We build handling equipment to order for heavy machine shops and steel fabricators. They now ask for a driverless, battery-driven transfer cart with a flat deck, to carry crane-set loads between bays and machines.

1. Carry 5,000 kg, set down centrally by crane or forklift on a base of 2.0 × 1.2 m or more.
2. Take bases up to 2.6 × 1.7 m on a clear deck, no more than 600 mm above the floor.
3. Measure at most 3.5 × 2.3 m over everything, and weigh no more than 2.7 t.
4. Travel forwards, sideways and diagonally, and turn on the spot within a 4 m circle. When docking at a machine, correct position and heading together.
5. Reach 20 m/min forwards, laden. Climb a 5% ramp head on, laden, and hold there without power.
6. Run indoors on dry concrete, 5 to 40 °C. Every wheel keeps its grip over 3 mm dips, laden or empty.
7. Follow the magnetic tape already on customers' floors, and obey a radio handset.
8. Work an 8 hour shift on one charge, moving half the time. Use 48 V, to suit the chargers on site.
9. Meet ISO 3691-4, with stop buttons within reach on both long sides.
10. Lift by crane on the riggers' M20 swivel hoist rings, rated 2.5 t each. A cart with a dead battery must still be movable.
11. Let a fitter change wheels and drives from the sides, with the deck in place.
12. We expect 24 a year. Price is in the middle of the market: sound, not luxurious.
13. We have the usual shop for this trade: machining, sheet work, welding, painting and electrical assembly. Outside suppliers offer castings, forgings, mouldings, extrusions, gears, heat treatment, plating and circuit boards.

---

**What the brief means in forces**

With about 2.4 t of cart, the gross mass is 7.4 t, so each wheel carries 7,400 × 9.81 / 4 = 18.1 kN. On the ramp, with rolling resistance taken as 3%, each wheel needs 72,600 × 0.08 / 4 × 0.225 m = 327 N m. Holding there needs 204 N m.

**Moving in every direction**

| Option | Gain | Why it wins or loses |
|---|---|---|
| Two steered drives, two castors | Simple wheels | Castors swing round at each change of direction and push the cart off line while docking |
| Four steered drives | Solid, long-lived treads | Eight motors, and the wheels must turn before the cart can change direction |
| Four Mecanum wheels | Four motors, any direction at once | Chosen; the price is highly loaded roller treads |

The wheels are 450 mm across, and the deck comes to 530 mm. Raising the same layout for 520 mm wheels would use up the whole 600 mm. Each wheel has eight rollers at 45°, 100 mm across and 240 mm long.

**Keeping four wheels on the floor**

| Option | Verdict |
|---|---|
| Rigid axles | A stiff frame lifts a wheel over a dip |
| Rocking cross axle | 18.1 kN × 0.885 m = 16 kN m at its middle, and a pivot where the cables run |
| Each wheel on a sprung slide | Chosen |

Each slide runs on two size 30 profile rails between two coil springs. A spring of 18 mm wire on a 74 mm mean diameter with 3.5 coils gives 79,000 × 18⁴ / (8 × 74³ × 3.5) = 730 N/mm. Fitted 3 mm short, a pair holds 4.4 kN. The empty cart's body puts only about 4 kN on each pair, so it rests on its rebound washers. Laden, it sinks about 8 mm. Buffers touch at 15 mm, with some 28 kN on the wheel.

The wheel's middle is 173 mm outboard of the springs, and the floor contact wanders up to 70 mm along the axle. At its 900 N m peak the drive adds 4 kN of side push at the floor, 290 mm below the upper carriages. On carriages 130 mm apart that gives (18.1 × 0.243 + 4 × 0.29) / 0.13 / 2 = 21 kN each, or 31 kN at the buffers. The forward push adds about 2 kN, and 4.5 kN across the rail. They are rated 38.7 kN. At the buffers the sum is 37.5, so the static safety must be worked out from the maker's data.

**Overhung wheel, separate bearings**

An overhung wheel comes off sideways through its arch. Two 30214 taper roller bearings carry it, so the reducer sees only torque. With the same side push, bending at the 70 mm seat is (18.1 × 0.16 + 4 × 0.225) kN m / 33,700 mm³ = 113 MPa. The 1.5 mm fillet at its shoulder about doubles that, so fatigue there must be worked out.

| At each wheel | Needed | Given |
|---|---|---|
| Ramp torque | 327 N m | 3.2 × 160 × 0.9 = 460 N m |
| Holding torque | 204 N m | 5 × 160 = 800 N m |
| Speed | 20 m/min | 3,000 / 160 × π × 0.45 = 26.5 m/min |

A 100:1 reducer would give only 288 N m. Sideways travel, with its roller losses, may need about 380 N m; that is still to be tested.

**A frame around the drives**

Two box beams run the full length. Motors and reducers lie across the cart through windows in them, and the space outside the beams, between the wheels, becomes a battery bay on one side and a control bay on the other.

The payload alone gives each beam 24.5 kN × 2 m / 8 = 6.1 kN m at midspan. The half laps, 456 mm from the middle, leave 210 mm of web. There, without counting deck or flange, the stress is 4.9 kN m / 147,000 mm³ = 33 MPa, against a yield of 355. The webs' bending at the wheel pads, from the wheels' overhang, is not in this sum.

The drive modules need flat seats on a welded frame 3 m long. Facing them would put the whole frame on a boring mill. Instead, four pads at each wheel are drilled while the web lies flat, then shimmed into plane.

**Pieces at 24 carts a year**

At this volume only the roller treads, 768 a year, and the wheel plates justify tooling.

| Pieces | Material | Process and what it asks |
|---|---|---|
| Deck, webs, cross plates, ribs, end and side plates | S355, 8 and 10 mm | Laser; half laps locate them for welding |
| Bay floors, cable tray | S235, 5 and 3 mm | Laser and bend |
| Skirts, end covers, doors | S235, 3 and 2 mm | Laser, bent where needed, powder coat; flat side skirts turn over to make the other hand |
| Rail and slide plates | S355, 20 and 24 mm | Laser, drill, mill |
| Housings, adapters, hubs | C45 | Turn and mill; bearing seats ground |
| Stub axles | 42CrMo4 | Turn, mill, induction harden, grind |
| Wheel plates | Ductile iron | Sand cast and mill; two hands |
| Roller cores and treads | C45, polyurethane | Turned core, tread moulded on |
| Roller axles | 16MnCr5 | Turn, case harden, grind: the needles run on them |
| Thrust rings | Phosphor bronze | Turn |
| Spring posts and seats | C45 | Turn |
| Pad shims | Stainless 304 | Laser |
| Cable seal | EPDM | Cut from sheet |
| Tape sensor hangers | Aluminium 5052 | Laser; not magnetic |

**Bought parts and safety**

We buy motors with brakes and encoders, reducers, bearings, rails, dampers, battery, drives, controllers and sensors. A laser scanner at each end watches the way ahead, and the safety controller picks its field by speed and direction. The scanners do not see the flanks. Sideways and diagonal travel and turning on the spot are therefore limited to 18 m/min at the wheels, and run only while the operator holds the radio's lever. An open battery door or a plugged-in charger stops the cart.

**Cables**

The battery pair crosses the cart in a conduit of its own, and battery signals use a second one. Every lead that leaves the control bay passes a split rubber seal, which opens to let plugs through; the other leads then run in a central tray. Each motor lead hangs in a free loop, so the slide can move.

**Assembly and service**

1. Weld pads to the outer webs and drill them flat. Build the frame face down on its deck, then paint.
2. Build rollers, wheels and drive modules on the bench.
3. Shim the pads, push each module in from the side, torque its eight M16 screws through the arch, and add the wheel with twelve M10 screws.
4. Fit switchgear, cables, battery, skirts and doors, then glue on the deck mat.

Service runs the other way, with the deck untouched. A roller is freed by one screw once its wheel is off.

**Check against the brief**

1. Payload 5,000 kg: met by calculation for the beams' bending. The webs at the pads, the rails and the axles are to be worked out before release; the rest of the frame and the treads' life are to be tested.
2. Deck: met; 2,990 × 1,990 mm of mat at 530 mm.
3. Size: met; 3,158 mm over the scanner hoods, 2,073 mm over stop buttons and key. Mass: about 2.4 t estimated, to be weighed.
4. Directions: all possible by layout; the torque for sideways travel, laden, is to be tested. Sideways and diagonal travel, turning on the spot and sideways corrections at a dock all need an operator at the lever, so driverless they are missed, and driverless docking with them. Before release the cart needs safety scanners that see the flanks too, within the 2.3 m. Turning circle: met, 2 × √(1,500² + 1,000²) = 3.6 m. Docking accuracy: to be tested.
5. Speed, ramp and holding: met by calculation. At the ramp's foot the floor rises 25 mm under the tape sensor, which has about 45 mm laden.
6. Dips of 3 mm: met by calculation. Laden, a wheel loses 1.1 kN of 18.1. Empty, with the springs on their stops, it loses about 2.5 kN of 5.9. 5 to 40 °C: not shown; the control bay is sealed and has no fan, so its heat at 40 °C has to be calculated.
7. Radio: a receiver is fitted; its range, with the aerial under the cart, is to be tested. Tape: a sensor at each end; reading the customers' tape from about 50 mm above the floor is to be tested.
8. Shift: met by calculation. Full-load running on the level draws 2,180 N × 0.44 m/s / 0.75 = 1.3 kW; half the time, plus 0.15 kW for controls, makes 6.4 kWh of the battery's 11. Chargers: the voltage suits; the buyer must still say whether they can charge lithium iron phosphate and fit the socket.
9. Stop buttons: one on the control side and two on the other. They sit only 275 and 405 mm above the floor, under the 600 mm that ISO 13850 advises, so they must be raised, or their reach justified in the assessment to ISO 3691-4, which is still open.
10. Lifting: by a spreader beam, which keeps the slings off the deck's edges; two of the four rings would carry 1.2 t each. The end plates round them are to be tested. Dead cart: an outside 24 V pack lifts the brakes; towing force to be tested.
11. Side access: met for the wheels. A drive module also comes out sideways, once its side skirt is off, but its motor's plugs are reached from the cart's end, behind the end cover, which misses the brief. Before release the motor leads must be made long enough for the plugs to come out with the module and be undone at the side, with a place for their slack clear of the moving slide. The model still lacks both these longer leads and the scanners for the flanks.
12. Volume: suited to the processes. Price: not costed; that must be done before release.
13. Shop: suited, except for the coil springs, which need a spring maker as a further supplier; castings, treads, heat treatment, plating and circuit boards come from outside.

The weak spot is the tread. Its mean contact pressure is estimated at 7 to 8.5 MPa, above the 5 to 7 MPa usual for driven tyres. This stays open: the treads need more contact area or a compound rated for the pressure, or the buyer must agree to rollers as wear parts and to no parking under full load.

design.py (build123d, millimetres) builds the pieces and their assembly, and ends with product, the parts list, where each made piece names the folder of its shop programs. Its other words: bodies: what moves as one, the first standing still; joins: how the copies of a body hold; joints: a tree, each at 0 in the pose drawn; stops: copies that meet at the end of a range; couples: gears, screws, belts and cables; rolls: how it runs on the floor; springs: their two ends; cables: drawn only; order: each copy with the way it comes from, and how far; show: about six seconds of the product at work; along: threaded on before the wire is fixed; carries: the load of its use; yearly: how many are made in a year; spec: the ratings, loads, sizes and flows of such a product; drives: what moves each axis; tools: tool points with their payload. Part 1 of 4:

FILE: design.py
"""Heavy-load AGV transfer cart on four Mecanum wheels, for 5 t."""

import math
from functools import cache

from build123d import *

# Pieces on a side or an end are drawn as seen from outside: x along that face, y up, z outward from the cart's middle.

# Body
LENGTH, WIDTH, HEIGHT = 3000, 2000, 530
WHEELBASE, WHEEL_R = 2000, 225
MAT_T, MAT_INSET = 3, 2
DECK_T = 10
SKIRT_T, SKIRT_BOTTOM, SEAM = 3, 90, 1
DECK_TOP = HEIGHT - MAT_T
DECK_UNDER = DECK_TOP - DECK_T
FRAME_X, FRAME_Y = LENGTH / 2 - SKIRT_T, WIDTH / 2 - SKIRT_T
ARCH_R, BAY_HALF, COVER_HALF, CORNER_RETURN = 250, 450, 450, 22
SKIRT_SCREWS = [(x, z) for x in (480, 700, 1450) for z in (130, 485)]
COVER_SCREWS = [(0, 490), *[(s * 425, z) for s in (-1, 1) for z in (125, 305, 490)]]
CORNER_SCREW = (915, 250)
CORNER_STUDS, STUD_HEAD, STUD_WASHER = [(644, 130), (644, 480)], (14, 2), (6.4, 25, 3)
LAMP_AT, LAMP_D, LAMP_H = (915, 385), 52, 12
SOCKET_AT, SOCKET_HOLE = (560, 463), 36
SOCKET_D, SOCKET_L, SOCKET_THREAD = 70, 30, 20  # takes an M20 swivel hoist ring, good for 2.5 t in any direction
SOCKET_NOSE, SOCKET_FACE = SOCKET_HOLE - 0.4, 0.5  # the ring's seat stands proud of the skirt
FAR_STOP_Z = 405  # a stop button at each end of the far side

# Welded frame
FRAME_BOTTOM, PLATE_T, WEB_T, SLOT_PLAY = 95, 8, 10, 0.8
FRAME_MID = (FRAME_BOTTOM + DECK_UNDER) / 2
WEBS = (455, 605)  # inner faces of a box beam's two webs
BEAM_FACE, FLANGE_LAND = WEBS[1] + WEB_T, 10
WHEEL_BOX_HALF, WHEEL_BOX_TOP = 280, 480
BAY_WALL = BAY_HALF + 2
CROSS_X = [BAY_WALL + PLATE_T / 2, *[WHEELBASE / 2 + s * (WHEEL_BOX_HALF + PLATE_T / 2) for s in (-1, 1)]]
WELL_HALF, WELL_BOTTOM, WELL_TOP = 400, 125, 420  # windows between the beams
RIB_H, EDGE_BEAM_OUT = 80, 928  # a rib under the deck's middle, and a beam over each bay's doors
DRIVE_WINDOW = (200, 235, 247.5)  # width, height, middle
CABLE_SLOT, CABLE_SLOT_Z = (750, 44), 160  # it passes an M23 plug
CABLE_SEAL, CABLE_SEAL_T, SEAL_SQUEEZE, CABLE_GRIP = (890, 39), 5, 0.6, 0.4  # two such strips meet on the cables, and shut the control bay
SEAL_BAR_W, SEAL_BAR_T, SEAL_SCREWS = 27, 4, [(145 * k, 32) for k in range(-3, 4)]
CONDUIT_D, CONDUIT_BORE, CONDUIT_AT = 40, 34.5, (415, 165)  # from bay to bay: one for the battery's pair, one for its signals
CONDUIT_HOLE = 44  # a grommet grips each conduit in the inner webs, and it passes freely through the outer ones
LAMP_WAY_X, LAMP_WAY_D, GUARD_T = 1385, 30, 3
TRAY_L, TRAY_W, TRAY_H, TRAY_T = 2620, 340, 18, 3
EDGING_T, EDGING_LEG, EDGING_GRIP = 2, 9, 0.4  # rubber on both walls of the tray
FLOOR_T, SILL_TOP, SILL_HALF, DOOR_RAIL_H = 5, 125, 405, 32
JAMB_T, JAMB_OUT, JAMB_FOOT, JAMB_PLAY = 3, 960, 24, 0.5  # each jamb of the control bay reaches round behind its door's hinge
JAMB_SCREW_OUT, JAMB_SCREWS = 948, (-150, 150)  # the jambs come off to let the mounting plate through
PAD_L, PAD_W, PAD_T, PAD_PITCH = 100, 50, 19, 32  # two screws and a dowel in a row, each 54 or more from the wheel box's walls
PAD_RELIEF = (86, 22)  # room in the web for the tap and the screws' tips
PAD_SHIM_T = 2  # packs of 0 to 4 bring the welded pads into plane within 0.05, in place of facing them on a boring mill

# Doors
DOOR_W, DOOR_H, DOOR_T, DOOR_GAP, DOOR_Z = 442, 418, 2, 4, 305
DOOR_X = (DOOR_W + DOOR_GAP) / 2
DOOR_DEPTH, DOOR_RELIEF, LIP_W, LIP_L = 19.5, 1.5, 18, 356  # a lock's cam passes 0.7 behind sill and rail
DOOR_STOP = WIDTH / 2 - DOOR_DEPTH
GASKET_W, GASKET_WALL, GASKET_SQUEEZE = 12, 1.5, 0.3  # hollow section, as the shut door flattens it
DOOR_FIXINGS = (-150, 150)  # locks and hinge screws, from the door's middle
LOCK_X, PIVOT_X = 75, 432
HINGE_BAR, HINGE_BAR_L, PIN_D, PIN_HOLE, PIN_DEPTH = 16, 410, 6, 6.2, 16  # the upper pin cannot sink out of the deck
UPPER_PIN_L, UPPER_PIN_HOLE, HINGE_WASHER_T = 30, PIN_D - 0.02, 2
PIVOT_Y = WIDTH / 2 - DOOR_T - HINGE_BAR / 2
LUG_W, LUG_L, LUG_T, LUG_SCREWS, PIN_COLLAR = 24, 84, 5, (-35, -60), 14
DOOR_SWING = 118  # the door's face meets the skirt's edge
SCREEN_AT, SCREEN_W, SCREEN_H, SCREEN_LAP = (235, 379), 128, 90, 5
SCREEN_FRAME, SCREEN_STEP = 7, 1  # a raised frame round its front
SCREEN_DEPTH, SCREEN_SCREWS = 30, [(0, -26), (0, 26)]
RESET_X, STOP_X, KEY_X, BUTTON_Z = 160, 200, 240, 275
BUTTON_HOLE, BUTTON_NOTCH = 22.5, (3.4, 4)  # IEC 60947-5-1, with room for the powder coat
LOCK_HOLE = (19.4, 16.4)  # across and between the flats, with room for the powder coat
DOOR_SENSOR, DOOR_SENSOR_AT, DOOR_SENSOR_SCREWS, DOOR_SENSOR_FOOT = (40, 22, 16), (130, 497), [(-13, -5), (13, -5)], 7  # one sees each battery door shut, 1.5 away, and through the play of lock and lip
ARM_L, ARM_W, ARM_T, ARM_FOOT, ARM_TIES = 110, 30, 3, 30, (57, 92)  # the door's cables are tied to two such arms
DOOR_LOOP, DOOR_ARM_X, FRAME_ARM_OUT = (360, 150, 428), 330, 923  # their free loop: x, bottom, top
AERIAL_D, AERIAL_L, AERIAL_LEAN, AERIAL_X = 6, 28, 35, 408  # the radio's aerial, under the control door
AERIAL_OUT, AERIAL_NECK, AERIAL_DROP, AERIAL_BARREL = 948, 42, 6, (6.35, 13)  # SMA bulkhead, 1/4-36

# Scanner and tape sensor
HOOD_W, HOOD_T, HOOD_BOTTOM, HOOD_TOP, HOOD_REACH, SHELF_REACH = 70, 3, 92, 183, 82, 72
SCANNER_OUT, SCANNER_BASE, SCANNER_D = 39, (66, 62, 40), 52
SCANNER_RECESS, SCANNER_CASE_SCREWS = (36, 18, 1), [(-15, 7), (22, 7)]  # in each side of its base
SCANNER_PLUG_Z, SCANNER_PLUG_HOLE, SCANNER_FEET = 118, 22, [(-22, 0), (22, 0)]
HOOD_SCREWS = [(-22, 158), (22, 158)]
TAPE_SENSOR, TAPE_SENSOR_Z = (104, 11, 36), 53
TAPE_SENSOR_MID = TAPE_SENSOR_Z + TAPE_SENSOR[2] / 2
HANGER_T, HANGER_TOP, HANGER_SCREWS, TAPE_SCREWS, TAPE_THREAD = 4, 145, [(-42, 120), (42, 120)], [(-40, 0), (40, 0)], 8
HANGER_SLOT = 10  # the sensor can be set so much lower

# Mecanum wheel, from its own middle
WHEEL_HALF, PLATE_R = 115, 216
WHEEL_OUT = WIDTH / 2 - WHEEL_HALF
DISH_R, DISH_FLOOR_R, DISH_FLOOR, DISH_STEP, DISH_CHAMFER = 150, 120, 60, 3, 4
HUB_HALF, RIM_BACK, CONE_BACK_R, GRIP_H = 44, 87, (128, 148), 8
BOSS_AT, BOSS_R, BOSS_BACK = (175, 95), (28, 25), 66  # lug behind each notch
SPIGOT_D, SPIGOT_END, PLATE_SCREW_R, HUB_SCREW_R, HUB_COUNTERBORE = 146, 65, 104, 57, (18, 12)
PLATE_SCREWS, HUB_SCREWS = 6, 12
HUB_D, HUB_WEB, HUB_DOWEL_R, PLATE_DOWEL_ANGLE = 236, 40, 30, 30
PLUG_R, PLUG_ANGLE = 187, {1: 50, -1: 40}  # in the full rim, beside the pocket for a roller's end
WHEEL_ANGLE = {1: 29, -1: 58}
ROLLERS, ROLLER_SLANT = 8, 45
ROLLER_CIRCLE, TREAD_HALF = 175, 120  # the largest rollers that pass each other
ROLLER_R = WHEEL_R - ROLLER_CIRCLE
TREAD_CROWN, TREAD_END_R, TREAD_EDGE = (39.5, 90), 29, 2  # the ends fall away inside the wheel's circle, so it sinks evenly and their edges are spared
LUG_IN, LUG_OUT, NOTCH_WALL, NOTCH_CORNER = 126, 138, 19, 10  # along the roller's axle
LUG_BORE, LUG_PLAY, LUG_CHAMFER = 28.1, 0.1, 0.5  # it passes the axle, which has its bearings' size
POCKET_STEPS = [(46, 112), (36.5, 122), (27, LUG_IN)]  # room for the roller's end: radius, floor
CORE_R, CORE_END_R, CORE_TAPER, CORE_BORE = 23, 21.5, (30, 90), 30  # under a tread of 27, which the two tapers key against the drive's push
AXLE_D, RACE_PLAY, AXLE_NOSE, NOSE_PLAY = 28, 0.01, 22, 0.05  # h6, the needles' raceway
CAP_D, CAP_T = 32, 8
ROLLER_BEARING, ROLLER_SEAT, NEEDLE_D = (AXLE_D, 35, 20), 94, 2.5  # HN 2820: bore, outside, width
ROLLER_SEAL, SEAL_GAP = (AXLE_D, 35, 4), 0.5
THRUST_BORE, THRUST_T, THRUST_SPIGOT, THRUST_RIM = 29.5, 2, 2.5, (40.8, 1)  # its rim centres a disc, and keeps grit off the greased face
DISC_D, DISC_T, RING_PLAY, END_PLAY = 40, 2, 0.1, 0.5  # a hardened disc lies on each lug
SPACER_L, SPACER_FILLET = 7, 0.5  # the outer disc has a sleeve, which keeps it flat under the axle's screw
ROLLER_HALF = LUG_IN - DISC_T - END_PLAY / 2 - THRUST_T
HEAD_GAP = 0.6  # the axle is clamped to the outer lug, and floats in the inner one

# Suspension, with heights from the axle
BUMP = 15  # to the buffers: the empty cart rests on the rebound washers, and sinks 8 under its full load
HEADROOM = 30  # for buffers squeezed flat
UPPER_PADS, LOWER_PADS = [(-110, 215), (110, 215)], [(-194, -100), (194, -100)]
PADS = UPPER_PADS + LOWER_PADS
RAIL_PLATE_HALF, RAIL_PLATE_Y, RAIL_PLATE_T, RAIL_NOTCH_R, RAIL_SEAT = 276, (-125, 250), 20, 114, 1
RAIL_PLATE_OUT = BEAM_FACE + PAD_T + PAD_SHIM_T
RAIL_FOOT = RAIL_PLATE_OUT + RAIL_PLATE_T - RAIL_SEAT
RAIL_X, RAIL_Y, RAIL_L, RAIL_W, RAIL_H, RAIL_PITCH = 145, 15, 280, 28, 26, 80  # profile rail 30
RAIL_SEAT_W = RAIL_W + 0.1
CARRIAGE_Y, CARRIAGE_H, CARRIAGE_HOLES, CARRIAGE_THREAD, CARRIAGE_COUNTERBORE = 65, 45, 40, 10, (15, 3)
SLIDE_OUT = RAIL_FOOT + CARRIAGE_H
SLIDE_T, SLIDE_HALF, SLIDE_H, EAR_END, EAR_Y = 24, 178, 234, 262, (-83, -35)
SPRING_X, SPRING_OUT = 226, SLIDE_OUT + SLIDE_T / 2
SPRING_D, SPRING_WIRE, SPRING_COILS, SPRING_FREE, SPRING_FITTED = 92, 18, 3.5, 176, 173
SEAT_D, SEAT_T, SEAT_SPIGOT, SEAT_H, SEAT_BORE = 92, 6, 54, 16, 17
BRACKET_LEG, BRACKET_T, BRACKET_L, BRACKET_HOLES = 100, 16, 96, [(s * 32, y) for s in (-1, 1) for y in (45, 80)]  # GB/T 706 angle
BRACKET_EYE = 20  # the post passes freely
BRACKET_Y = EAR_Y[1] + 2 * SEAT_T + SPRING_FITTED
BRACKET_REACH = SPRING_OUT - RAIL_PLATE_OUT - RAIL_PLATE_T
POST_D, POST_STEM, POST_STUD, POST_STUD_L, POST_THREAD_L, BUFFER_D, BUFFER_T = 35, 16, 12, 18, 36, 45, 20
BUFFER_BORE = POST_STEM - 0.5  # the rubber grips the post
REBOUND_D, REBOUND_T = 36, 6
POST_SHOULDER = BRACKET_Y - SEAT_H - BUMP - BUFFER_T - EAR_Y[1]
POST_NUT = BRACKET_Y + BRACKET_T + REBOUND_T - EAR_Y[1]
POST_TOP = POST_NUT + 26
DAMPER_D, DAMPER_L, DAMPER_BORE, DAMPER_NOSE, DAMPER_NUT = 40, 80, 28, (18, 26), (27, 9)  # a fifth of critical damping at full load
DAMPER_ROD, DAMPER_STUD, DAMPER_STUD_L = 10, 8, 12

# Axle and drive, outward from the cart's middle
AXLE_BEARING, AXLE_SEATS, AXLE_SEAL = (70, 125, 26.25, 24, 21), (712, 770), (100, 125, 12)  # 30214
HOUSING_D, HOUSING_BORE, HOUSING_NOSE, HOUSING_FLANGE_D, HOUSING_FLANGE_T, HOUSING_SCREW_R = 165, 112, 815, 220, 12, 97  # the lock nut stands free behind it, for a hook spanner
ADAPTER_T, ADAPTER_SPIGOT, HOUSING_RECESS = 22, (140, 2.5), 3  # a ring that goes over the nut once it is set, and carries the reducer
REDUCER_FACE, HOUSING_SCREWS = SLIDE_OUT - HOUSING_FLANGE_T - ADAPTER_T, 8
STUB_FACE = WHEEL_OUT + SPIGOT_END - HUB_WEB
STUB_FLANGE_D, STUB_FLANGE_T, STUB_SHOULDER_D, STUB_THREAD_END, STUB_DRIVE_D, STUB_END = 134, 25, 86, 669, 55, 592
STUB_PITCH, STUB_RELIEF, STUB_CENTRE = 1.5, (67.7, 4.15), 9  # the M70 thread, its relief, and the tailstock's centre hole
KEY, KEY_DEPTH, KEY_OUT = (16, 10, 70), 6, 630  # DIN 6885 A
LOCK_NUT, LOCK_NUT_FACE, LOCK_NUT_SLOT, LOCK_NUT_SLOTS = (100, 14), 88, (4, 10), 6  # DIN 1804
PILOT_PLAY, SPIGOT_PLAY, DRIVE_PLAY = 0.04, 0.15, 0.02  # ground pilots, turned spigots, and the keyed end
CONE_PRESS, CUP_PRESS, CORE_PRESS = 0.02, 0.05, 0.03  # ground seats: stub axle m5, housing and roller core P7
NUT_CONE_PRESS = 0.01  # k5 under the inner cone, which the nut drives with some 45 N m
STUB_FILLET = 1.5  # under the cone's corner of 2
RATIO, MOTOR_RPM = 160, 3000
REDUCER_D, REDUCER_L, REDUCER_FLANGE_T, REDUCER_ADAPTER = 160, 224, 14, 50
MOTOR_FACE, MOTOR_PILOT, MOTOR_SCREW_R, MOTOR_SHAFT, MOTOR_FLANGE_T = 130, 110, 72.5, 22, 12  # 130 servo flange
MOTOR_D, MOTOR_L, MOTOR_COVER_L = 126, 165, 80
ENCODER_FLAT = 8  # from the motor's axis: the encoder's disc cannot slip
MOTOR_OUT = REDUCER_FACE - REDUCER_L
MOTOR_PORTS, MOTOR_PORT_Y, MOTOR_PORT_Z = {"power": -42, "brake": -6, "encoder": 24}, 84, -110
POWER_PLUG, SIGNAL_PLUG = (23, 26, 60), (12, 15, 45)  # thread, grip, length

# Battery and control cabinet
BATTERY, BATTERY_OUT, BATTERY_FEET = (680, 290, 280), 790, [(x, z) for x in (-362, 362) for z in (-100, 100)]
BATTERY_FOOT, BATTERY_FOOT_T, BATTERY_HOLE = (762, 260), 6, 12
RUNNER, RUNNER_SHIFT, RUNNER_THREAD = (40, 30, 290), 25, 18
STRIP_W, STRIP_T, STRIP_SCREWS, STRIP_SINK = 38, 5, [(0, -125), (0, 85)], 0.5  # on the strips the pack slides 5 above the sill
GUIDE_T, GUIDE_H, GUIDE_L, GUIDE_STOP, GUIDE_FLARE = 5, 60, 260, 40, (35, 20)  # the flare's length and angle
BATTERY_PORTS = {"plus": (1, -40, 230, 20), "minus": (1, 60, 230, 20), "data": (-1, -40, 160, 10), "pilot": (-1, 20, 160, 10)}  # which end, place across it, height, size
PANEL_W, PANEL_H, PANEL_T, PANEL_Z, PANEL_GAP = 880, 230, 5, 315, 15
PANEL_FACE = BEAM_FACE + PANEL_GAP + PANEL_T
PANEL_SCREWS = [(x, z) for x in (-428, 0, 428) for z in (210, 420)]
GEAR_Z, DRIVE_X = 320, (-45, 25, 85, 145)
DIN_Z, DIN_X, DIN_L, DIN_H, DIN_SCREWS = 372, 300, 240, 7.5, (-100, 100)  # EN 60715 rail 35 x 7.5
BOARD_AT, BOARD_W, BOARD_H, BOARD_T, BOARD_LIFT = (300, 258), 224, 80, 1.6, 10
BOARD_HOLES = [(x, y) for x in (-106, 0, 106) for y in (-35, 35)]
BOARD_PORTS = {"supply": (-88, 22), "stop loop": (-44, 22), "towing": (-44, 6), "control": (44, 22), **{f"out {k + 1}": (22 * k - 88, -22) for k in range(9)}}
SOUNDER_AT, SOUNDER_PITCH = (200, 160), 76  # behind the front cover
PORT_H = 14  # a plug in its socket
# Switchgear: place on the mounting plate, case (width, height, depth), and each socket (x, y, size)
GEAR = {
    "isolator": ((-390, GEAR_Z), (56, 140, 70), {"in": (0, -50, 20), "out": (0, 50, 20)}),
    "fuse": ((-300, GEAR_Z), (44, 140, 50), {"in": (0, 50, 20), "out": (0, -50, 20), "tap": (0, 0, 10)}),
    "towing socket": ((-260, GEAR_Z), (26, 60, 70), {"board": (0, 16, 10)}),
    "contactor": ((-210, GEAR_Z), (64, 140, 80), {"in": (0, -50, 20), "out": (0, 50, 20), "coil": (18, 10, 10)}),
    "distributor": ((-120, GEAR_Z), (70, 160, 50), {"plus": (0, 62, 20), "minus": (-18, -62, 20), "tap": (-20, -15, 10), **{f"out {k + 1}": (14, 24 - 26 * k, 16) for k in range(4)}}),
    "drive": ((0, GEAR_Z), (50, 160, 110), {"supply": (0, 64, 16), "bus in": (12, 34, 10), "bus out": (-12, 8, 10), "logic in": (12, 8, 10), "logic out": (-12, 34, 10), "encoder": (13, -28, 12), "motor": (-10, -60, 20)}),
    "converter": ((200, DIN_Z), (40, 100, 100), {"plus": (-9, 38, 10), "minus": (9, 20, 10), "key": (-9, 2, 10), "out 1": (9, -12, 10), "out 2": (-9, -26, 10), "out 3": (-9, -40, 10), "out 4": (9, -40, 10)}),
    "safety relay": ((256, DIN_Z), (68, 100, 100), {name: (16 * (k % 4) - 24, 36 - 24 * (k // 4), 10) for k, name in enumerate((
        "coil", "supply", "stop", "link", "enable", "reset", "lever", "radio", "front stop", "brakes", "pilot", "left door", "front", "rear stop", "rear", "right door"))}),
    "controller": ((336, DIN_Z), (88, 100, 100), {"supply": (-30, 36, 10), "screen": (30, 36, 10), "bus": (0, 36, 10), "link": (-26, 8, 10), "radio": (0, 8, 10), "board": (30, 0, 10),
                                                   "front": (-30, -38, 10), "rear": (-5, -38, 10), "battery": (30, -38, 10)}),
    "receiver": ((400, DIN_Z), (34, 100, 100), {"aerial": (0, 34, 10), "link": (0, 8, 10), "lever": (0, -14, 10), "stop": (0, -36, 10)}),
}
GEAR_EAR, GEAR_EAR_T = 14, 3

# Cables that leave the control bay: their diameter, and for each its level in front of the switchgear, its place in the seal, and its lane in the tray or the battery bay
WAYS = {
    "plus": (12, [(775, -423, None)]),
    "minus": (12, [(775, -407, None)]),
    "data": (5, [(780, 403, None)]),
    "pilot": (5, [(850, 411, None)]),
    "door": (5, [(815, 419, 942), (795, 427, 948)]),
    "power": (12, [(805, -110, -130), (815, 25, -130), (845, 105, 125), (820, 90, 110)]),
    "encoder": (7, [(787, -70, -150), (800, 60, -150), (795, 155, 110), (860, 145, 100)]),
    "brake": (6, [(675, 170, -110), (695, 250, -100), (670, 265, 95), (685, 225, 90)]),
    "lamp": (5, [(681, 240, 30), (680, 280, -60), (675, 320, -60), (680, 335, 70)]),
    "scanner": (7, [(775, 190, -40), (775, 300, -30)]),
    "tape": (5, [(785, 290, -50), (775, 310, -50)]),
    "stop": (5, [(800, 215, 15), (785, 200, 45)]),
    "sounder": (5, [(675, 350, -70)]),
}

# Screws: pitch, clearance hole, socket
PITCH = {3: 0.5, 4: 0.7, 5: 0.8, 6: 1, 8: 1.25, 10: 1.5, 12: 1.75, 14: 2, 16: 2, 20: 2.5}
TAP_DRILL = {3: 2.5, 4: 3.3, 5: 4.2, 6: 5, 8: 6.8, 10: 8.5, 12: 10.2, 14: 12, 16: 14, 20: 17.5}
CLEAR = {3: 3.4, 4: 4.5, 5: 5.5, 6: 6.6, 8: 9, 10: 11, 12: 13.5, 14: 15.5, 16: 17.5}
CAP_HEAD = {3: (5.5, 2.5), 4: (7, 3), 5: (8.5, 4), 6: (10, 5), 8: (13, 6), 10: (16, 8), 12: (18, 10), 14: (21, 12), 16: (24, 14)}
BUTTON_HEAD = {4: (7.6, 2.2, 2.5), 5: (9.5, 2.75, 3), 6: (10.5, 3.3, 4)}
SUNK_HEAD = {5: 11.2, 10: 22.4}  # ISO 10642
DOWEL_D, DOWEL_L, DOWEL_PROUD, DOWEL_SLIP = 10, 24, 8, 10.1

UP, DOWN = (Align.CENTER, Align.CENTER, Align.MIN), (Align.CENTER, Align.CENTER, Align.MAX)
FLIP = Rot(180, 0, 0)


def span(x0, x1, y0, y1, corner=0, mode=Mode.ADD):
    """A rectangle between two x and two y, in the open sketch."""
    with Locations(((x0 + x1) / 2, (y0 + y1) / 2)):
        if corner:
            RectangleRounded(abs(x1 - x0), abs(y1 - y0), corner, mode=mode)
        else:
            Rectangle(abs(x1 - x0), abs(y1 - y0), mode=mode)


def holes(places, d):
    """Round holes in the open sketch."""
    with Locations(*places):
        Circle(d / 2, mode=Mode.SUBTRACT)


def disc(d, z0, z1, mode=Mode.ADD):
    """A round step between two heights, in the open part."""
    with Locations((0, 0, (z0 + z1) / 2)):
        Cylinder(d / 2, abs(z1 - z0), mode=mode)


def rims(builder, *circles):
    """The round edges about z, each given by its diameter and height."""
    return [e for e in builder.edges().filter_by(GeomType.CIRCLE) for d, z in circles
            if abs(2 * e.radius - d) < 0.001 and (e.arc_center - Vector(0, 0, z)).length < 0.001]


def both(places):
    """Places and their mirror images across x = 0."""
    return [(s * x, y) for s in (-1, 1) for x, y in places]


def ring_of(radius, count, start=0):
    return [(radius * math.cos(a), radius * math.sin(a)) for a in (math.radians(start + 360 * k / count) for k in range(count))]


def drilled_depth(d, thread):
    return thread + 4 * PITCH[d]


@cache
def tapped(d, thread):
    """The room of a blind tapped hole, from z = 0 down."""
    with BuildPart() as room:
        disc(d, -thread, 0)
        disc(TAP_DRILL[d], -drilled_depth(d, thread), 0)
    return room.part


@cache
def flange(thickness, leg, length, radius=None):
    """A right-angle bend along y at the edge x = 0 of a sheet that lies under z = 0. Its leg reaches down to z = -leg."""
    inner = radius or thickness
    outer = inner + thickness
    with BuildPart() as bend:
        with BuildSketch(Plane.XZ):
            with Locations((0, -outer)):
                Circle(outer)
                Circle(inner, mode=Mode.SUBTRACT)
            span(0, outer, -outer, 0, mode=Mode.INTERSECT)
            if leg > outer:
                span(inner, outer, -leg, -outer)
        extrude(amount=length / 2, both=True)
    return bend.part


# ---------------------------------------------------------------- Frame

PIVOTS = both([(PIVOT_X, -PIVOT_Y), (PIVOT_X, PIVOT_Y)])
FRAME_END, FRAME_SIDE = FRAME_X - PLATE_T, FRAME_Y - PLATE_T


def make_deck_plate():
    with BuildPart() as plate:
        with BuildSketch():
            RectangleRounded(2 * FRAME_X, 2 * FRAME_Y, SKIRT_T + 1)
            holes(PIVOTS, UPPER_PIN_HOLE)  # the doors' upper pins
        extrude(amount=DECK_T)
    return plate.part


def make_deck_mat():
    with BuildPart() as mat:
        with BuildSketch():
            RectangleRounded(2 * (FRAME_X - MAT_INSET), 2 * (FRAME_Y - MAT_INSET), SKIRT_T + 1)
        extrude(amount=MAT_T)
    return mat.part


SEAL_TAPS = [(x, CABLE_SLOT_Z + s * y) for s in (1, -1) for x, y in SEAL_SCREWS]


def make_beam_web():
    slot = (PLATE_T + SLOT_PLAY) / 2
    with BuildPart() as web:
        with BuildSketch():
            span(-FRAME_END, FRAME_END, FRAME_BOTTOM, DECK_UNDER)
            span(-slot, slot, DECK_UNDER - RIB_H / 2 - SLOT_PLAY, DECK_UNDER, mode=Mode.SUBTRACT)
            for x in (s * x for s in (-1, 1) for x in CROSS_X):  # half laps with the cross plates
                span(x - slot, x + slot, FRAME_MID - SLOT_PLAY, DECK_UNDER, mode=Mode.SUBTRACT)
            with Locations(*both([(WHEELBASE / 2, DRIVE_WINDOW[2])])):
                RectangleRounded(*DRIVE_WINDOW[:2], 40, mode=Mode.SUBTRACT)
            with Locations((0, CABLE_SLOT_Z)):
                SlotOverall(*CABLE_SLOT, mode=Mode.SUBTRACT)
            holes(both([(LAMP_WAY_X, LAMP_AT[1])]), LAMP_WAY_D)
            holes(both([CONDUIT_AT]), CONDUIT_HOLE)
            holes(PANEL_SCREWS, 6)
            holes(SEAL_TAPS, 5)
            with Locations(*both([(WHEELBASE / 2 + x, WHEEL_R + y) for x, y in PADS])):
                SlotOverall(*PAD_RELIEF, mode=Mode.SUBTRACT)
            for x in (-1, 1):  # lightening windows, which also let the torch into the box
                span(x * 520, x * 650, 180, 420, 50, Mode.SUBTRACT)
        extrude(amount=WEB_T)
    return web.part


def make_beam_flange():
    with BuildPart() as plate:
        with BuildSketch():
            span(-FRAME_END, FRAME_END, WEBS[0] - FLANGE_LAND, BEAM_FACE + FLANGE_LAND, 4)
        extrude(amount=PLATE_T)
    return plate.part


JAMB_TAPS = both([(JAMB_SCREW_OUT, FRAME_MID + z) for z in JAMB_SCREWS])


def make_cross_plate():
    with BuildPart() as plate:
        with BuildSketch():
            span(-FRAME_SIDE, FRAME_SIDE, FRAME_BOTTOM, DECK_UNDER)
            span(-WELL_HALF, WELL_HALF, WELL_BOTTOM, WELL_TOP, 60, Mode.SUBTRACT)
            for s in (-1, 1):
                for web in WEBS:  # each web is clamped against its slot's outer side
                    span(s * (web - SLOT_PLAY), s * (web + WEB_T), FRAME_BOTTOM, FRAME_MID, mode=Mode.SUBTRACT)
            holes(both([((WEBS[0] + BEAM_FACE) / 2, z) for z in (200, 410)]), 70)  # vents of the box beams
            holes(JAMB_TAPS, 5)
        extrude(amount=PLATE_T)
    return plate.part


def make_middle_rib():
    with BuildPart() as rib:
        with BuildSketch():
            span(-EDGE_BEAM_OUT, EDGE_BEAM_OUT, DECK_UNDER - RIB_H, DECK_UNDER)
            for s in (-1, 1):
                for web in WEBS:
                    span(s * (web - SLOT_PLAY), s * (web + WEB_T), DECK_UNDER - RIB_H, DECK_UNDER - RIB_H / 2, mode=Mode.SUBTRACT)
        extrude(amount=PLATE_T)
    return rib.part


def make_edge_beam():
    with BuildPart() as beam:
        with BuildSketch():
            span(-BAY_WALL, BAY_WALL, DECK_UNDER - RIB_H, DECK_UNDER)
        extrude(amount=WEB_T)
    return beam.part


SOUNDER_SCREWS = [(SOUNDER_AT[0] + s * SOUNDER_PITCH / 2, SOUNDER_AT[1]) for s in (-1, 1)]
END_PLATE_TAPS = [*COVER_SCREWS, *both([CORNER_SCREW]), *HOOD_SCREWS, *HANGER_SCREWS, *SOUNDER_SCREWS]


def make_end_plate():
    with BuildPart() as plate:
        with BuildSketch():
            span(-FRAME_SIDE, FRAME_SIDE, FRAME_BOTTOM, DECK_UNDER)
            span(-WELL_HALF, WELL_HALF, 200, 465, 40, Mode.SUBTRACT)  # service window behind the end cover
            for s in (-1, 1):
                span(s * 660, s * 860, 150, 460, 40, Mode.SUBTRACT)
            holes(both([SOCKET_AT]), SOCKET_HOLE)
            holes(both([LAMP_AT]), 44)
            holes(both(CORNER_STUDS), STUD_HEAD[0] + 1)
            holes([(0, SCANNER_PLUG_Z)], SCANNER_PLUG_HOLE)
            holes(END_PLATE_TAPS, 6)
        extrude(amount=PLATE_T)
    return plate.part


def make_side_plate():
    with BuildPart() as plate:
        with BuildSketch():
            span(BAY_HALF, FRAME_END + PLATE_T / 2, FRAME_BOTTOM, DECK_UNDER)
            span(WHEELBASE / 2 - WHEEL_BOX_HALF, WHEELBASE / 2 + WHEEL_BOX_HALF, 0, WHEEL_BOX_TOP, 4, Mode.SUBTRACT)  # the drive module passes here
            span(505, 675, 150, 460, 40, Mode.SUBTRACT)
            span(1320, 1430, 150, 460, 40, Mode.SUBTRACT)
            holes(SKIRT_SCREWS, 6)
        extrude(amount=PLATE_T)
    return plate.part


PAD_TAPS, PAD_DOWEL = [(-PAD_PITCH, 0), (0, 0)], (PAD_PITCH, 0)


def make_wheel_pad():
    with BuildPart() as pad:
        with BuildSketch():
            Rectangle(PAD_L, PAD_W)
            holes(PAD_TAPS, 16)
            holes([PAD_DOWEL], DOWEL_D)
        extrude(amount=PAD_T)
    return pad.part


def make_pad_shim():
    """Its slots open downward, so a leaf can be changed with the screws only slackened."""
    with BuildPart() as shim:
        with BuildSketch():
            RectangleRounded(PAD_L, PAD_W, 3)
            with Locations(*[(x, -PAD_W / 2) for x, y in (*PAD_TAPS, PAD_DOWEL)]):
                SlotCenterToCenter(PAD_W, CLEAR[16], rotation=90, mode=Mode.SUBTRACT)
        extrude(amount=PAD_SHIM_T)
    return shim.part


SOCKET_SPIGOT = PLATE_T + SKIRT_T + SOCKET_FACE


def make_lifting_socket():
    with BuildPart() as socket:
        disc(SOCKET_D, -SOCKET_L, 0)
        disc(SOCKET_NOSE, 0, SOCKET_SPIGOT)
        disc(SOCKET_THREAD, -SOCKET_L, SOCKET_SPIGOT, Mode.SUBTRACT)
        chamfer(rims(socket, (SOCKET_D, -SOCKET_L)), 1)
        chamfer(rims(socket, (SOCKET_NOSE, SOCKET_SPIGOT)), SOCKET_FACE)
    return socket.part


LUG_TAPS = both([(PIVOT_X, PIVOT_Y + y) for y in LUG_SCREWS])
FLOOR_EDGE = DOOR_STOP - 2 * FLOOR_T


def bay_floor_sketch():
    with BuildSketch() as floor:
        span(-BAY_WALL - PLATE_T - FLANGE_LAND, BAY_WALL + PLATE_T + FLANGE_LAND, BEAM_FACE + FLANGE_LAND, FLOOR_EDGE - FLOOR_T)
        span(-SILL_HALF, SILL_HALF, FLOOR_EDGE - FLOOR_T, FLOOR_EDGE)
        holes([(-AERIAL_X, AERIAL_OUT)], CLEAR[6])  # for the aerial; under the battery it is a drain
    return floor.sketch


def make_bay_floor():
    with BuildPart() as floor:
        extrude(bay_floor_sketch(), FLOOR_T)
        with Locations(Pos(0, FLOOR_EDGE) * Rot(0, 0, 90) * FLIP):  # the sill, behind which the lower cam locks
            add(flange(FLOOR_T, SILL_TOP - FRAME_BOTTOM + FLOOR_T, 2 * SILL_HALF))
        with Locations(*LUG_TAPS):
            Hole(2.5)
    return floor.part


DOOR_RAIL_Z = DECK_UNDER - DOOR_RAIL_H / 2
DOOR_SENSOR_TAPS = both([(DOOR_SENSOR_AT[0] + x, DOOR_SENSOR_AT[1] + y - DOOR_RAIL_Z) for x, y in DOOR_SENSOR_SCREWS])


def make_door_rail():
    with BuildPart() as rail:
        Box(2 * SILL_HALF, DOOR_RAIL_H, FLOOR_T, align=DOWN)
        with Locations(*DOOR_SENSOR_TAPS):
            Hole(2)
    return rail.part


JAMB_FLAT, JAMB_LEG, JAMB_H = BAY_WALL - SILL_HALF - JAMB_PLAY - 4 * JAMB_T, DOOR_STOP - JAMB_OUT, DECK_UNDER - FRAME_BOTTOM - 2 * JAMB_PLAY


def make_door_jamb():
    """A Z section: its foot is screwed to the cross plate, and the door's gasket shuts on the edge of its other leg."""
    with BuildPart() as jamb:
        with BuildSketch():
            span(-JAMB_FLAT, 0, -JAMB_H / 2, JAMB_H / 2)
        extrude(amount=-JAMB_T)
        add(flange(JAMB_T, JAMB_LEG, JAMB_H))
        with Locations(Pos(-JAMB_FLAT, 0, -JAMB_T) * Rot(0, 180, 0)):
            add(flange(JAMB_T, JAMB_FOOT, JAMB_H))
        with Locations(*[Pos(-JAMB_FLAT, y, JAMB_OUT - JAMB_SCREW_OUT) * Rot(0, 90, 0) for y in JAMB_SCREWS]):
            Hole(CLEAR[5] / 2)
    return jamb.part


def make_cable_seal():
    """One half of the split entry. The cables are laid in with their plugs on, and each is gripped between two notches."""
    length, width = CABLE_SEAL
    with BuildPart() as seal:
        with BuildSketch():
            span(-length / 2, length / 2, 0, width)
            holes(SEAL_SCREWS, CLEAR[5])
            for d, ways in WAYS.values():
                holes([(x, 0) for level, x, lane in ways], d - CABLE_GRIP)
        extrude(amount=CABLE_SEAL_T)
    return seal.part


def make_seal_bar():
    length, width = CABLE_SEAL
    with BuildPart() as bar:
        with BuildSketch():
            span(-length / 2, length / 2, width - SEAL_BAR_W, width, 3)
            holes(SEAL_SCREWS, CLEAR[5])
        extrude(amount=SEAL_BAR_T)
    return bar.part


RUNNER_TAPS = [(0, RUNNER_SHIFT - z) for x, z in BATTERY_FEET if x > 0]
STRIP_THREAD = 10


def make_battery_runner():
    with BuildPart() as runner:
        Box(RUNNER[0], RUNNER[2], RUNNER[1], align=DOWN)
        for places, d, depth in ((RUNNER_TAPS, 10, RUNNER_THREAD), (STRIP_SCREWS, 5, STRIP_THREAD)):
            with Locations(*places):
                add(tapped(d, depth), mode=Mode.SUBTRACT)
    return runner.part


def slide_strip_sketch():
    with BuildSketch() as strip:
        RectangleRounded(STRIP_W, RUNNER[2], 3)
        holes(RUNNER_TAPS, CLEAR[10])
    return strip.sketch


def make_slide_strip():
    with BuildPart() as strip:
        extrude(slide_strip_sketch(), -STRIP_T)
        with Locations(*STRIP_SCREWS):
            CounterSinkHole(CLEAR[5] / 2, SUNK_HEAD[5] / 2 + STRIP_SINK, counter_sink_angle=90)
    return strip.part


def make_battery_guide():
    """Its flare leads the pack's foot in, and its bent end stops the foot over the screw holes."""
    length, angle = GUIDE_FLARE
    with BuildPart() as guide:
        with BuildSketch(Plane.XZ):
            span(-GUIDE_L, 0, -GUIDE_T, 0)
        extrude(amount=GUIDE_H / 2, both=True)
        revolve(guide.faces().sort_by(Axis.X)[0], Axis((-GUIDE_L, 0, GUIDE_T), (0, 1, 0)), angle)
        extrude(guide.faces(Select.LAST).filter_by(GeomType.PLANE).sort_by(Axis.X)[0], length)
        add(flange(GUIDE_T, GUIDE_STOP, GUIDE_H))
    return guide.part


def cable_tray_sketch():
    with BuildSketch() as floor:
        Rectangle(TRAY_L, TRAY_W - 4 * TRAY_T)
        with GridLocations(290, 100, 8, 3):  # for cable ties
            SlotOverall(70, 12, rotation=90, mode=Mode.SUBTRACT)
    return floor.sketch


def make_cable_tray():
    with BuildPart() as tray:
        extrude(cable_tray_sketch(), TRAY_T)
        with Locations(*[Rot(0, 0, a) * Pos(TRAY_W / 2 - 2 * TRAY_T, 0) * FLIP for a in (90, 270)]):
            add(flange(TRAY_T, TRAY_H, TRAY_L))
    return tray.part


# ---------------------------------------------------------------- Skirts, doors and brackets

def side_skirt(stop_button):
    with BuildPart() as skirt:
        with BuildSketch() as face:
            span(BAY_HALF, LENGTH / 2 - CORNER_RETURN - SEAM, SKIRT_BOTTOM, DECK_TOP, 1)
            span(WHEELBASE / 2 - ARCH_R, WHEELBASE / 2 + ARCH_R, 0, WHEEL_R, mode=Mode.SUBTRACT)
            holes([(WHEELBASE / 2, WHEEL_R)], 2 * ARCH_R)
            fillet([v for v in face.vertices() if v.Y < SKIRT_BOTTOM + 0.01 and abs(v.X - WHEELBASE / 2) < ARCH_R + 1], 3)
            holes(SKIRT_SCREWS, CLEAR[6])
            if stop_button:
                holes([(LAMP_WAY_X, FAR_STOP_Z)], BUTTON_HOLE)
        extrude(amount=SKIRT_T)
    return skirt.part


def make_side_skirt():
    return side_skirt(False)


def make_far_side_skirt():
    return side_skirt(True)


CORNER_BEND = WIDTH / 2 - 2 * SKIRT_T


def corner_skirt_sketch():
    with BuildSketch() as face:
        span(COVER_HALF + SEAM, CORNER_BEND, SKIRT_BOTTOM, DECK_TOP)
        holes([SOCKET_AT], SOCKET_HOLE + SEAM)
        holes([LAMP_AT], BUTTON_HOLE)
        holes([CORNER_SCREW], CLEAR[6])
    return face.sketch


def make_corner_skirt_right():
    with BuildPart() as skirt:
        extrude(corner_skirt_sketch(), -SKIRT_T)
        with Locations((CORNER_BEND, (SKIRT_BOTTOM + DECK_TOP) / 2)):
            add(flange(SKIRT_T, CORNER_RETURN, DECK_TOP - SKIRT_BOTTOM))
    return skirt.part


def make_corner_skirt_left():
    with BuildPart() as skirt:
        add(make_corner_skirt_right())
        mirror(about=Plane.YZ, mode=Mode.REPLACE)
    return skirt.part


def make_end_cover():
    with BuildPart() as cover:
        with BuildSketch():
            span(-COVER_HALF, COVER_HALF, SKIRT_BOTTOM, DECK_TOP, 1)
            holes(COVER_SCREWS, CLEAR[6])
            span(-HOOD_W / 2 - SEAM, HOOD_W / 2 + SEAM, 0, HOOD_TOP + SEAM, 1, Mode.SUBTRACT)  # it comes off round the scanner, which keeps its aim
        extrude(amount=SKIRT_T)
    return cover.part


DOOR_FLAT = (DOOR_W - 4 * DOOR_T, DOOR_H - 4 * DOOR_T)
LIP_DEPTH = DOOR_DEPTH + 1


def door_sketch(kind):
    """A door's face, about its own middle. The left door hinges at -x; the others hinge at +x and carry the locks."""
    hinge = -1 if kind == "left" else 1
    with BuildSketch() as face:
        Rectangle(*DOOR_FLAT)
        with GridLocations(*DOOR_FLAT, 2, 2):
            Circle(DOOR_RELIEF, mode=Mode.SUBTRACT)
        holes([(hinge * (PIVOT_X - DOOR_X), y) for y in DOOR_FIXINGS], CLEAR[5])
        if kind == "left":
            for s in (-1, 1):  # reliefs at the lip's ends
                span(DOOR_FLAT[0] / 2 - 1, DOOR_W, s * LIP_L / 2, s * (LIP_L / 2 + DOOR_T), mode=Mode.SUBTRACT)
        else:
            with Locations(*[(LOCK_X - DOOR_X, y) for y in DOOR_FIXINGS]):
                add(lock_hole(), mode=Mode.SUBTRACT)
        if kind == "control":
            holes([(x - DOOR_X, BUTTON_Z - DOOR_Z) for x in (RESET_X, STOP_X, KEY_X)], BUTTON_HOLE)
            with Locations(*[(x - DOOR_X, BUTTON_Z - DOOR_Z + 11) for x in (RESET_X, KEY_X)]):
                Rectangle(*BUTTON_NOTCH, mode=Mode.SUBTRACT)  # keeps the switch from turning
            with Locations((SCREEN_AT[0] - DOOR_X, SCREEN_AT[1] - DOOR_Z)):
                RectangleRounded(SCREEN_W - 2 * SCREEN_LAP, SCREEN_H - 2 * SCREEN_LAP, 1, mode=Mode.SUBTRACT)
    return face.sketch


@cache
def lock_hole():
    """The 19 mm cam lock's hole, with two flats."""
    with BuildSketch() as hole:
        Circle(LOCK_HOLE[0] / 2)
        Rectangle(LOCK_HOLE[1], 2 * LOCK_HOLE[0], mode=Mode.INTERSECT)
    return hole.sketch


def door(kind):
    half_w, half_h = DOOR_FLAT[0] / 2, DOOR_FLAT[1] / 2
    with BuildPart() as pan:
        extrude(door_sketch(kind), -DOOR_T)
        with Locations(Pos(0, half_h) * Rot(0, 0, 90), Pos(0, -half_h) * Rot(0, 0, -90)):
            add(flange(DOOR_T, DOOR_DEPTH, 2 * (half_w - DOOR_RELIEF)))
        with Locations(Pos(-half_w, 0) * Rot(0, 0, 180), *([] if kind == "left" else [Pos(half_w, 0)])):
            add(flange(DOOR_T, DOOR_DEPTH, 2 * (half_h - DOOR_RELIEF)))
        if kind == "left":  # a lip that lies behind the locked door
            with Locations((half_w, 0)):
                add(flange(DOOR_T, LIP_DEPTH - DOOR_T, LIP_L))
            with Locations(Pos(DOOR_W / 2 - DOOR_T, 0, DOOR_T - LIP_DEPTH) * Rot(0, 90, 0) * FLIP):
                add(flange(DOOR_T, LIP_W + DOOR_T, LIP_L))
        with Locations(((-1 if kind == "left" else 1) * (PIVOT_X - DOOR_X), 0, PIVOT_Y - WIDTH / 2)):
            Cylinder(CLEAR[6] / 2, DOOR_H, rotation=(90, 0, 0), mode=Mode.SUBTRACT)
    return pan.part


def make_left_door():
    return door("left")


def make_control_door():
    return door("control")


def make_battery_door():
    return door("battery")


def make_door_gasket():
    """It lies in the pan of a door that hinges at +x, and shuts on sill, rail, jamb and the other door's lip."""
    left, right, top = -DOOR_FLAT[0] / 2, SILL_HALF + JAMB_PLAY + (JAMB_T + GASKET_W) / 2 - DOOR_X, DOOR_FLAT[1] / 2
    with BuildPart() as gasket:
        for wall, mode in ((0, Mode.ADD), (GASKET_WALL, Mode.SUBTRACT)):
            with BuildSketch(Plane.XY.offset(-DOOR_T - wall)):
                for inset, part in ((wall, Mode.ADD), (GASKET_W - wall, Mode.SUBTRACT)):
                    span(left + inset, right - inset, inset - top, top - inset, 2 * GASKET_W - inset, part)
            extrude(amount=DOOR_T + 2 * wall - DOOR_DEPTH - GASKET_SQUEEZE, mode=mode)
        with Locations((left + GASKET_W / 2, 0, -DOOR_DEPTH - GASKET_SQUEEZE)):
            Box(GASKET_W, LIP_L, LIP_DEPTH - DOOR_DEPTH, align=DOWN)
    return gasket.part


def make_hinge_bar():
    with BuildPart() as bar:
        Box(HINGE_BAR, HINGE_BAR_L, HINGE_BAR)
        with Locations(*[(0, y) for y in DOOR_FIXINGS]):
            Hole(2.5)
        with Locations(*[Rot(s * 90, 0, 0) * Pos(0, 0, HINGE_BAR_L / 2) for s in (-1, 1)]):
            disc(PIN_HOLE, -PIN_DEPTH, 0, Mode.SUBTRACT)
    return bar.part


def make_hinge_lug():
    with BuildPart() as lug:
        with BuildSketch():
            span(-LUG_W / 2, LUG_W / 2, 10 - LUG_L, 10, 8)
            holes([(0, y) for y in LUG_SCREWS], CLEAR[5])
            holes([(0, 0)], PIN_D)
        extrude(amount=-LUG_T)
    return lug.part


PIN_LIFT = DOOR_Z - DOOR_H / 2 - FRAME_BOTTOM + FLOOR_T
PIN_PRESS, PIN_L = 0.03, 18


def make_hinge_pin():
    with BuildPart() as pin:
        disc(PIN_D + PIN_PRESS, -LUG_T, 0)
        disc(PIN_COLLAR, 0, PIN_LIFT)
        disc(PIN_D, PIN_LIFT, PIN_LIFT + PIN_L)
        chamfer(rims(pin, (PIN_D + PIN_PRESS, -LUG_T), (PIN_D, PIN_LIFT + PIN_L)), 0.5)
    return pin.part


def cable_arm_sketch():
    with BuildSketch() as arm:
        span(2 * ARM_T - ARM_L, 0, -ARM_W / 2, ARM_W / 2)
        fillet(arm.vertices().group_by(Axis.X)[0], 5)
        holes([(2 * ARM_T - x, 0) for x in ARM_TIES], 6)
    return arm.sketch


def make_cable_arm():
    with BuildPart() as arm:
        extrude(cable_arm_sketch(), -ARM_T)
        add(flange(ARM_T, ARM_FOOT, ARM_W))
    return arm.part

def hood_leg_sketch(reach):
    """A round-nosed leg of the scanner bracket; y runs outward from the end plate."""
    with BuildSketch() as leg:
        span(-HOOD_W / 2, HOOD_W / 2, 2 * HOOD_T, reach - HOOD_W / 2)
        with Locations((0, reach - HOOD_W / 2)):
            Circle(HOOD_W / 2)
        span(-HOOD_W, HOOD_W, -HOOD_W, 2 * HOOD_T, mode=Mode.SUBTRACT)
        if reach == HOOD_REACH:
            holes([(0, SCANNER_OUT)], CLEAR[8])
        else:
            holes([(x, SCANNER_OUT + y) for x, y in SCANNER_FEET], CLEAR[5])
    return leg.sketch


def hood_back_sketch():
    with BuildSketch() as back:
        span(-HOOD_W / 2, HOOD_W / 2, HOOD_BOTTOM + 2 * HOOD_T, HOOD_TOP - 2 * HOOD_T)
        holes(HOOD_SCREWS, CLEAR[6])
        holes([(0, SCANNER_PLUG_Z)], SCANNER_PLUG_HOLE - 2)
    return back.sketch


def make_scanner_bracket():
    with BuildPart() as bracket:
        extrude(hood_back_sketch(), HOOD_T)
        with Locations(Pos(0, HOOD_TOP - 2 * HOOD_T) * Rot(0, 0, 90) * FLIP, Pos(0, HOOD_BOTTOM + 2 * HOOD_T) * Rot(0, 0, -90) * FLIP):
            add(flange(HOOD_T, 2 * HOOD_T, HOOD_W))
        for height, reach in ((HOOD_TOP, HOOD_REACH), (HOOD_BOTTOM + HOOD_T, SHELF_REACH)):
            extrude(Plane.XZ.offset(-height) * hood_leg_sketch(reach), HOOD_T)
    return bracket.part


def make_sensor_hanger():
    with BuildPart() as hanger:
        with BuildSketch():
            span(-TAPE_SENSOR[0] / 2, TAPE_SENSOR[0] / 2, TAPE_SENSOR_Z + 2, HANGER_TOP, 4)
            with Locations(*[(x, y + HANGER_SLOT / 2) for x, y in HANGER_SCREWS]):
                SlotCenterToCenter(HANGER_SLOT, CLEAR[6], rotation=90, mode=Mode.SUBTRACT)
            holes([(x, TAPE_SENSOR_MID + y) for x, y in TAPE_SCREWS], CLEAR[5])
            holes([(0, TAPE_SENSOR_MID)], SIGNAL_PLUG[1] + 3)
            with Locations((0, HANGER_TOP)):  # room for the scanner's plug
                SlotCenterToCenter(2 * (HANGER_TOP - SCANNER_PLUG_Z), SCANNER_PLUG_HOLE + 2, rotation=90, mode=Mode.SUBTRACT)
        extrude(amount=-HANGER_T)
    return hanger.part


def gear_screws(name, x=None):
    (u, v), (width, height, depth), ports = GEAR[name]
    return [(u if x is None else x, v + s * (height + GEAR_EAR) / 2) for s in (-1, 1)]


GEAR_SCREWS = [*[p for name in ("isolator", "fuse", "towing socket", "contactor", "distributor") for p in gear_screws(name)], *[p for x in DRIVE_X for p in gear_screws("drive", x)]]
DIN_TAPS = [(DIN_X + x, DIN_Z) for x in DIN_SCREWS]
BOARD_TAPS = [(BOARD_AT[0] + x, BOARD_AT[1] + y) for x, y in BOARD_HOLES]


def make_mounting_plate():
    with BuildPart() as plate:
        with BuildSketch():
            with Locations((0, PANEL_Z)):
                RectangleRounded(PANEL_W, PANEL_H, 5)
            holes(PANEL_SCREWS, CLEAR[6])
            holes([*GEAR_SCREWS, *DIN_TAPS], 5)
            holes(BOARD_TAPS, 3)
        extrude(amount=-PANEL_T)
    return plate.part


def make_output_board():
    with BuildPart() as board:
        with BuildSketch():
            Rectangle(BOARD_W, BOARD_H)
            holes(BOARD_HOLES, 3.2)
        extrude(amount=BOARD_T)
    return board.part


# ---------------------------------------------------------------- Mecanum wheel

def roller_place(hand, k):
    """Roller k in its wheel: z along its axle toward the outer plate, x away from the wheel's axis."""
    return Rot(0, 0, 360 * k / ROLLERS) * Pos(ROLLER_CIRCLE, 0) * Rot(-hand * ROLLER_SLANT, 0, 0)


BACK_CONE = [(CONE_BACK_R[0], HUB_HALF + GRIP_H), (CONE_BACK_R[1], RIM_BACK)]
DISH_CONE = [(DISH_R, WHEEL_HALF), (DISH_FLOOR_R + 2, DISH_FLOOR + DISH_STEP)]
DISH_MOUTH_R = DISH_R - DISH_CHAMFER * (DISH_R - DISH_CONE[1][0]) / (WHEEL_HALF - DISH_CONE[1][1])
DISH_OUTLINE = [(SPIGOT_D / 2, HUB_HALF), (HUB_D / 2, HUB_HALF), (HUB_D / 2, HUB_HALF + GRIP_H), *BACK_CONE, (PLATE_R, RIM_BACK), (PLATE_R, WHEEL_HALF),
                (DISH_MOUTH_R + DISH_CHAMFER, WHEEL_HALF), (DISH_MOUTH_R, WHEEL_HALF - DISH_CHAMFER), DISH_CONE[1],
                (DISH_FLOOR_R, DISH_FLOOR + DISH_STEP), (DISH_FLOOR_R, DISH_FLOOR), (SPIGOT_D / 2, DISH_FLOOR)]
CAST_FILLET, RIM_CHAMFER, POCKET_MOUTH = 6, 1.5, 48


@cache
def lug_boss():
    """A cast boss behind the rim, on a skirt that is sunk in the rim."""
    skirt = BOSS_R[0] + 2 * CAST_FILLET
    with BuildPart() as boss:
        with BuildSketch(Plane.XZ) as section:
            Polygon((0, BOSS_BACK), (BOSS_R[1], BOSS_BACK), (BOSS_R[0], RIM_BACK), (skirt, RIM_BACK), (skirt, RIM_BACK + 2), (0, RIM_BACK + 2), align=None)
            fillet(section.vertices().sort_by_distance((BOSS_R[0], RIM_BACK))[0], CAST_FILLET)
        revolve(axis=Axis.Z)
    return boss.part


def boss_places(hand):
    return [Rot(0, 0, 360 * k / ROLLERS) * Pos(BOSS_AT[0], hand * BOSS_AT[1]) for k in range(ROLLERS)]


@cache
def roller_room(hand):
    """What one roller takes out of a plate: the pocket for its end, the bore for its axle and the notch for its washer."""
    with BuildPart() as room:
        for radius, floor in POCKET_STEPS:
            with BuildSketch(Plane.XY.offset(floor)):
                with Locations((radius, 0)):
                    SlotCenterToCenter(2 * radius, 2 * radius)
            extrude(amount=POCKET_MOUTH - floor)
        disc(LUG_BORE, LUG_IN, LUG_OUT)
        with Locations((0, 0, LUG_OUT)):
            Cone(LUG_BORE / 2, LUG_BORE / 2 + LUG_CHAMFER, LUG_CHAMFER, align=DOWN)
        with BuildSketch(Plane.XY.offset(LUG_OUT)):
            span(-NOTCH_WALL, 3 * NOTCH_WALL, hand * NOTCH_WALL, -hand * 3 * NOTCH_WALL, NOTCH_CORNER)
        extrude(amount=60)
    return room.part


def wheel_plate(hand):
    with BuildPart() as plate:
        with BuildSketch(Plane.XZ) as section:
            Polygon(*DISH_OUTLINE, align=None)
            fillet(section.vertices().sort_by_distance(BACK_CONE[1])[0], CAST_FILLET)
        revolve(axis=Axis.Z)
        with Locations(*boss_places(hand)):
            add(lug_boss())
        disc(2 * PLATE_R, 0, WHEEL_HALF, Mode.INTERSECT)
        chamfer(rims(plate, (2 * PLATE_R, WHEEL_HALF)), RIM_CHAMFER)
        chamfer(rims(plate, (SPIGOT_D, HUB_HALF)), 1)
        with Locations(*[roller_place(hand, k) for k in range(ROLLERS)]):
            add(roller_room(hand), mode=Mode.SUBTRACT)
        with PolarLocations(PLATE_SCREW_R, PLATE_SCREWS):
            Hole(CLEAR[14] / 2)
        with PolarLocations(PLATE_SCREW_R, 1, PLATE_DOWEL_ANGLE):
            disc(DOWEL_SLIP, HUB_HALF, HUB_HALF + DOWEL_PROUD + 1, Mode.SUBTRACT)
        with PolarLocations(PLUG_R, 1, PLUG_ANGLE[hand]):  # for a lifting eye, shut by a countersunk screw
            Hole(5)
            with Locations((0, 0, WHEEL_HALF)):
                Cone(0, SUNK_HEAD[10] / 2, SUNK_HEAD[10] / 2, align=DOWN, mode=Mode.SUBTRACT)
    return plate.part


def make_wheel_plate_right_hand():
    return wheel_plate(1)


def make_wheel_plate_left_hand():
    return wheel_plate(-1)


HUB_THREAD, STUB_SEAT = 23, SPIGOT_END - HUB_WEB


def make_wheel_hub():
    spigot = SPIGOT_D - SPIGOT_PLAY
    with BuildPart() as hub:
        disc(HUB_D, -HUB_HALF, HUB_HALF)
        disc(spigot, -SPIGOT_END, SPIGOT_END)
        disc(STUB_FLANGE_D, -SPIGOT_END, STUB_SEAT, Mode.SUBTRACT)
        chamfer(rims(hub, *[(d, s * z) for s in (-1, 1) for d, z in ((HUB_D, HUB_HALF), (spigot, SPIGOT_END))], (STUB_FLANGE_D, -SPIGOT_END)), 1)
        with Locations((0, 0, SPIGOT_END)):
            with PolarLocations(HUB_SCREW_R, HUB_SCREWS):
                CounterBoreHole(CLEAR[10] / 2, HUB_COUNTERBORE[0] / 2, HUB_COUNTERBORE[1], HUB_WEB)
        with Locations(Pos(0, 0, HUB_HALF), FLIP * Pos(0, 0, HUB_HALF)):
            with PolarLocations(PLATE_SCREW_R, PLATE_SCREWS):
                add(tapped(14, HUB_THREAD), mode=Mode.SUBTRACT)
            with PolarLocations(PLATE_SCREW_R, 1, PLATE_DOWEL_ANGLE):
                disc(DOWEL_D, DOWEL_PROUD - DOWEL_L - 1, 0, Mode.SUBTRACT)
        with Locations((HUB_DOWEL_R, 0, STUB_SEAT)):
            disc(DOWEL_SLIP, 0, DOWEL_PROUD + 1, Mode.SUBTRACT)
    return hub.part


CORE_SEAT_D = ROLLER_BEARING[1] - CORE_PRESS


def core_outline():
    """Half of the core's section, without its bore. Each end stays bare, and centres it in the tread's mould."""
    half = [(CORE_R, CORE_TAPER[0]), (CORE_END_R, CORE_TAPER[1]), (CORE_END_R, ROLLER_HALF), (0, ROLLER_HALF)]
    with BuildSketch(Plane.XZ) as section:
        Polygon(*half, *[(r, -z) for r, z in half[::-1]], align=None)
    return section.sketch


def make_roller_core():
    with BuildPart() as core:
        revolve(core_outline(), Axis.Z)
        disc(CORE_BORE, -ROLLER_HALF, ROLLER_HALF, Mode.SUBTRACT)
        for s in (-1, 1):
            disc(CORE_SEAT_D, s * ROLLER_SEAT, s * ROLLER_HALF, Mode.SUBTRACT)
        chamfer(rims(core, *[(CORE_SEAT_D, s * ROLLER_HALF) for s in (-1, 1)]), 0.5)
    return core.part


def tread_outline():
    with BuildSketch(Plane.XZ) as section:
        with BuildLine():
            crown = ThreePointArc((TREAD_CROWN[0], -TREAD_CROWN[1]), (ROLLER_R, 0), TREAD_CROWN)
            for end, s in enumerate((-1, 1)):
                TangentArc(crown @ end, (TREAD_END_R, s * TREAD_HALF), tangent=s * (crown % end))
            Polyline((TREAD_END_R, TREAD_HALF), (0, TREAD_HALF), (0, -TREAD_HALF), (TREAD_END_R, -TREAD_HALF))
        make_face()
        fillet([v for v in section.vertices() if abs(v.X - TREAD_END_R) < 0.001], TREAD_EDGE)
    return section.sketch


def make_roller_tread():
    with BuildPart() as tread:
        revolve(tread_outline(), Axis.Z)
        revolve(core_outline(), Axis.Z, mode=Mode.SUBTRACT)
    return tread.part


AXLE_END, AXLE_THREAD, NOSE_FILLET, HEAD_FILLET = LUG_OUT - 1, 20, 0.8, 0.5
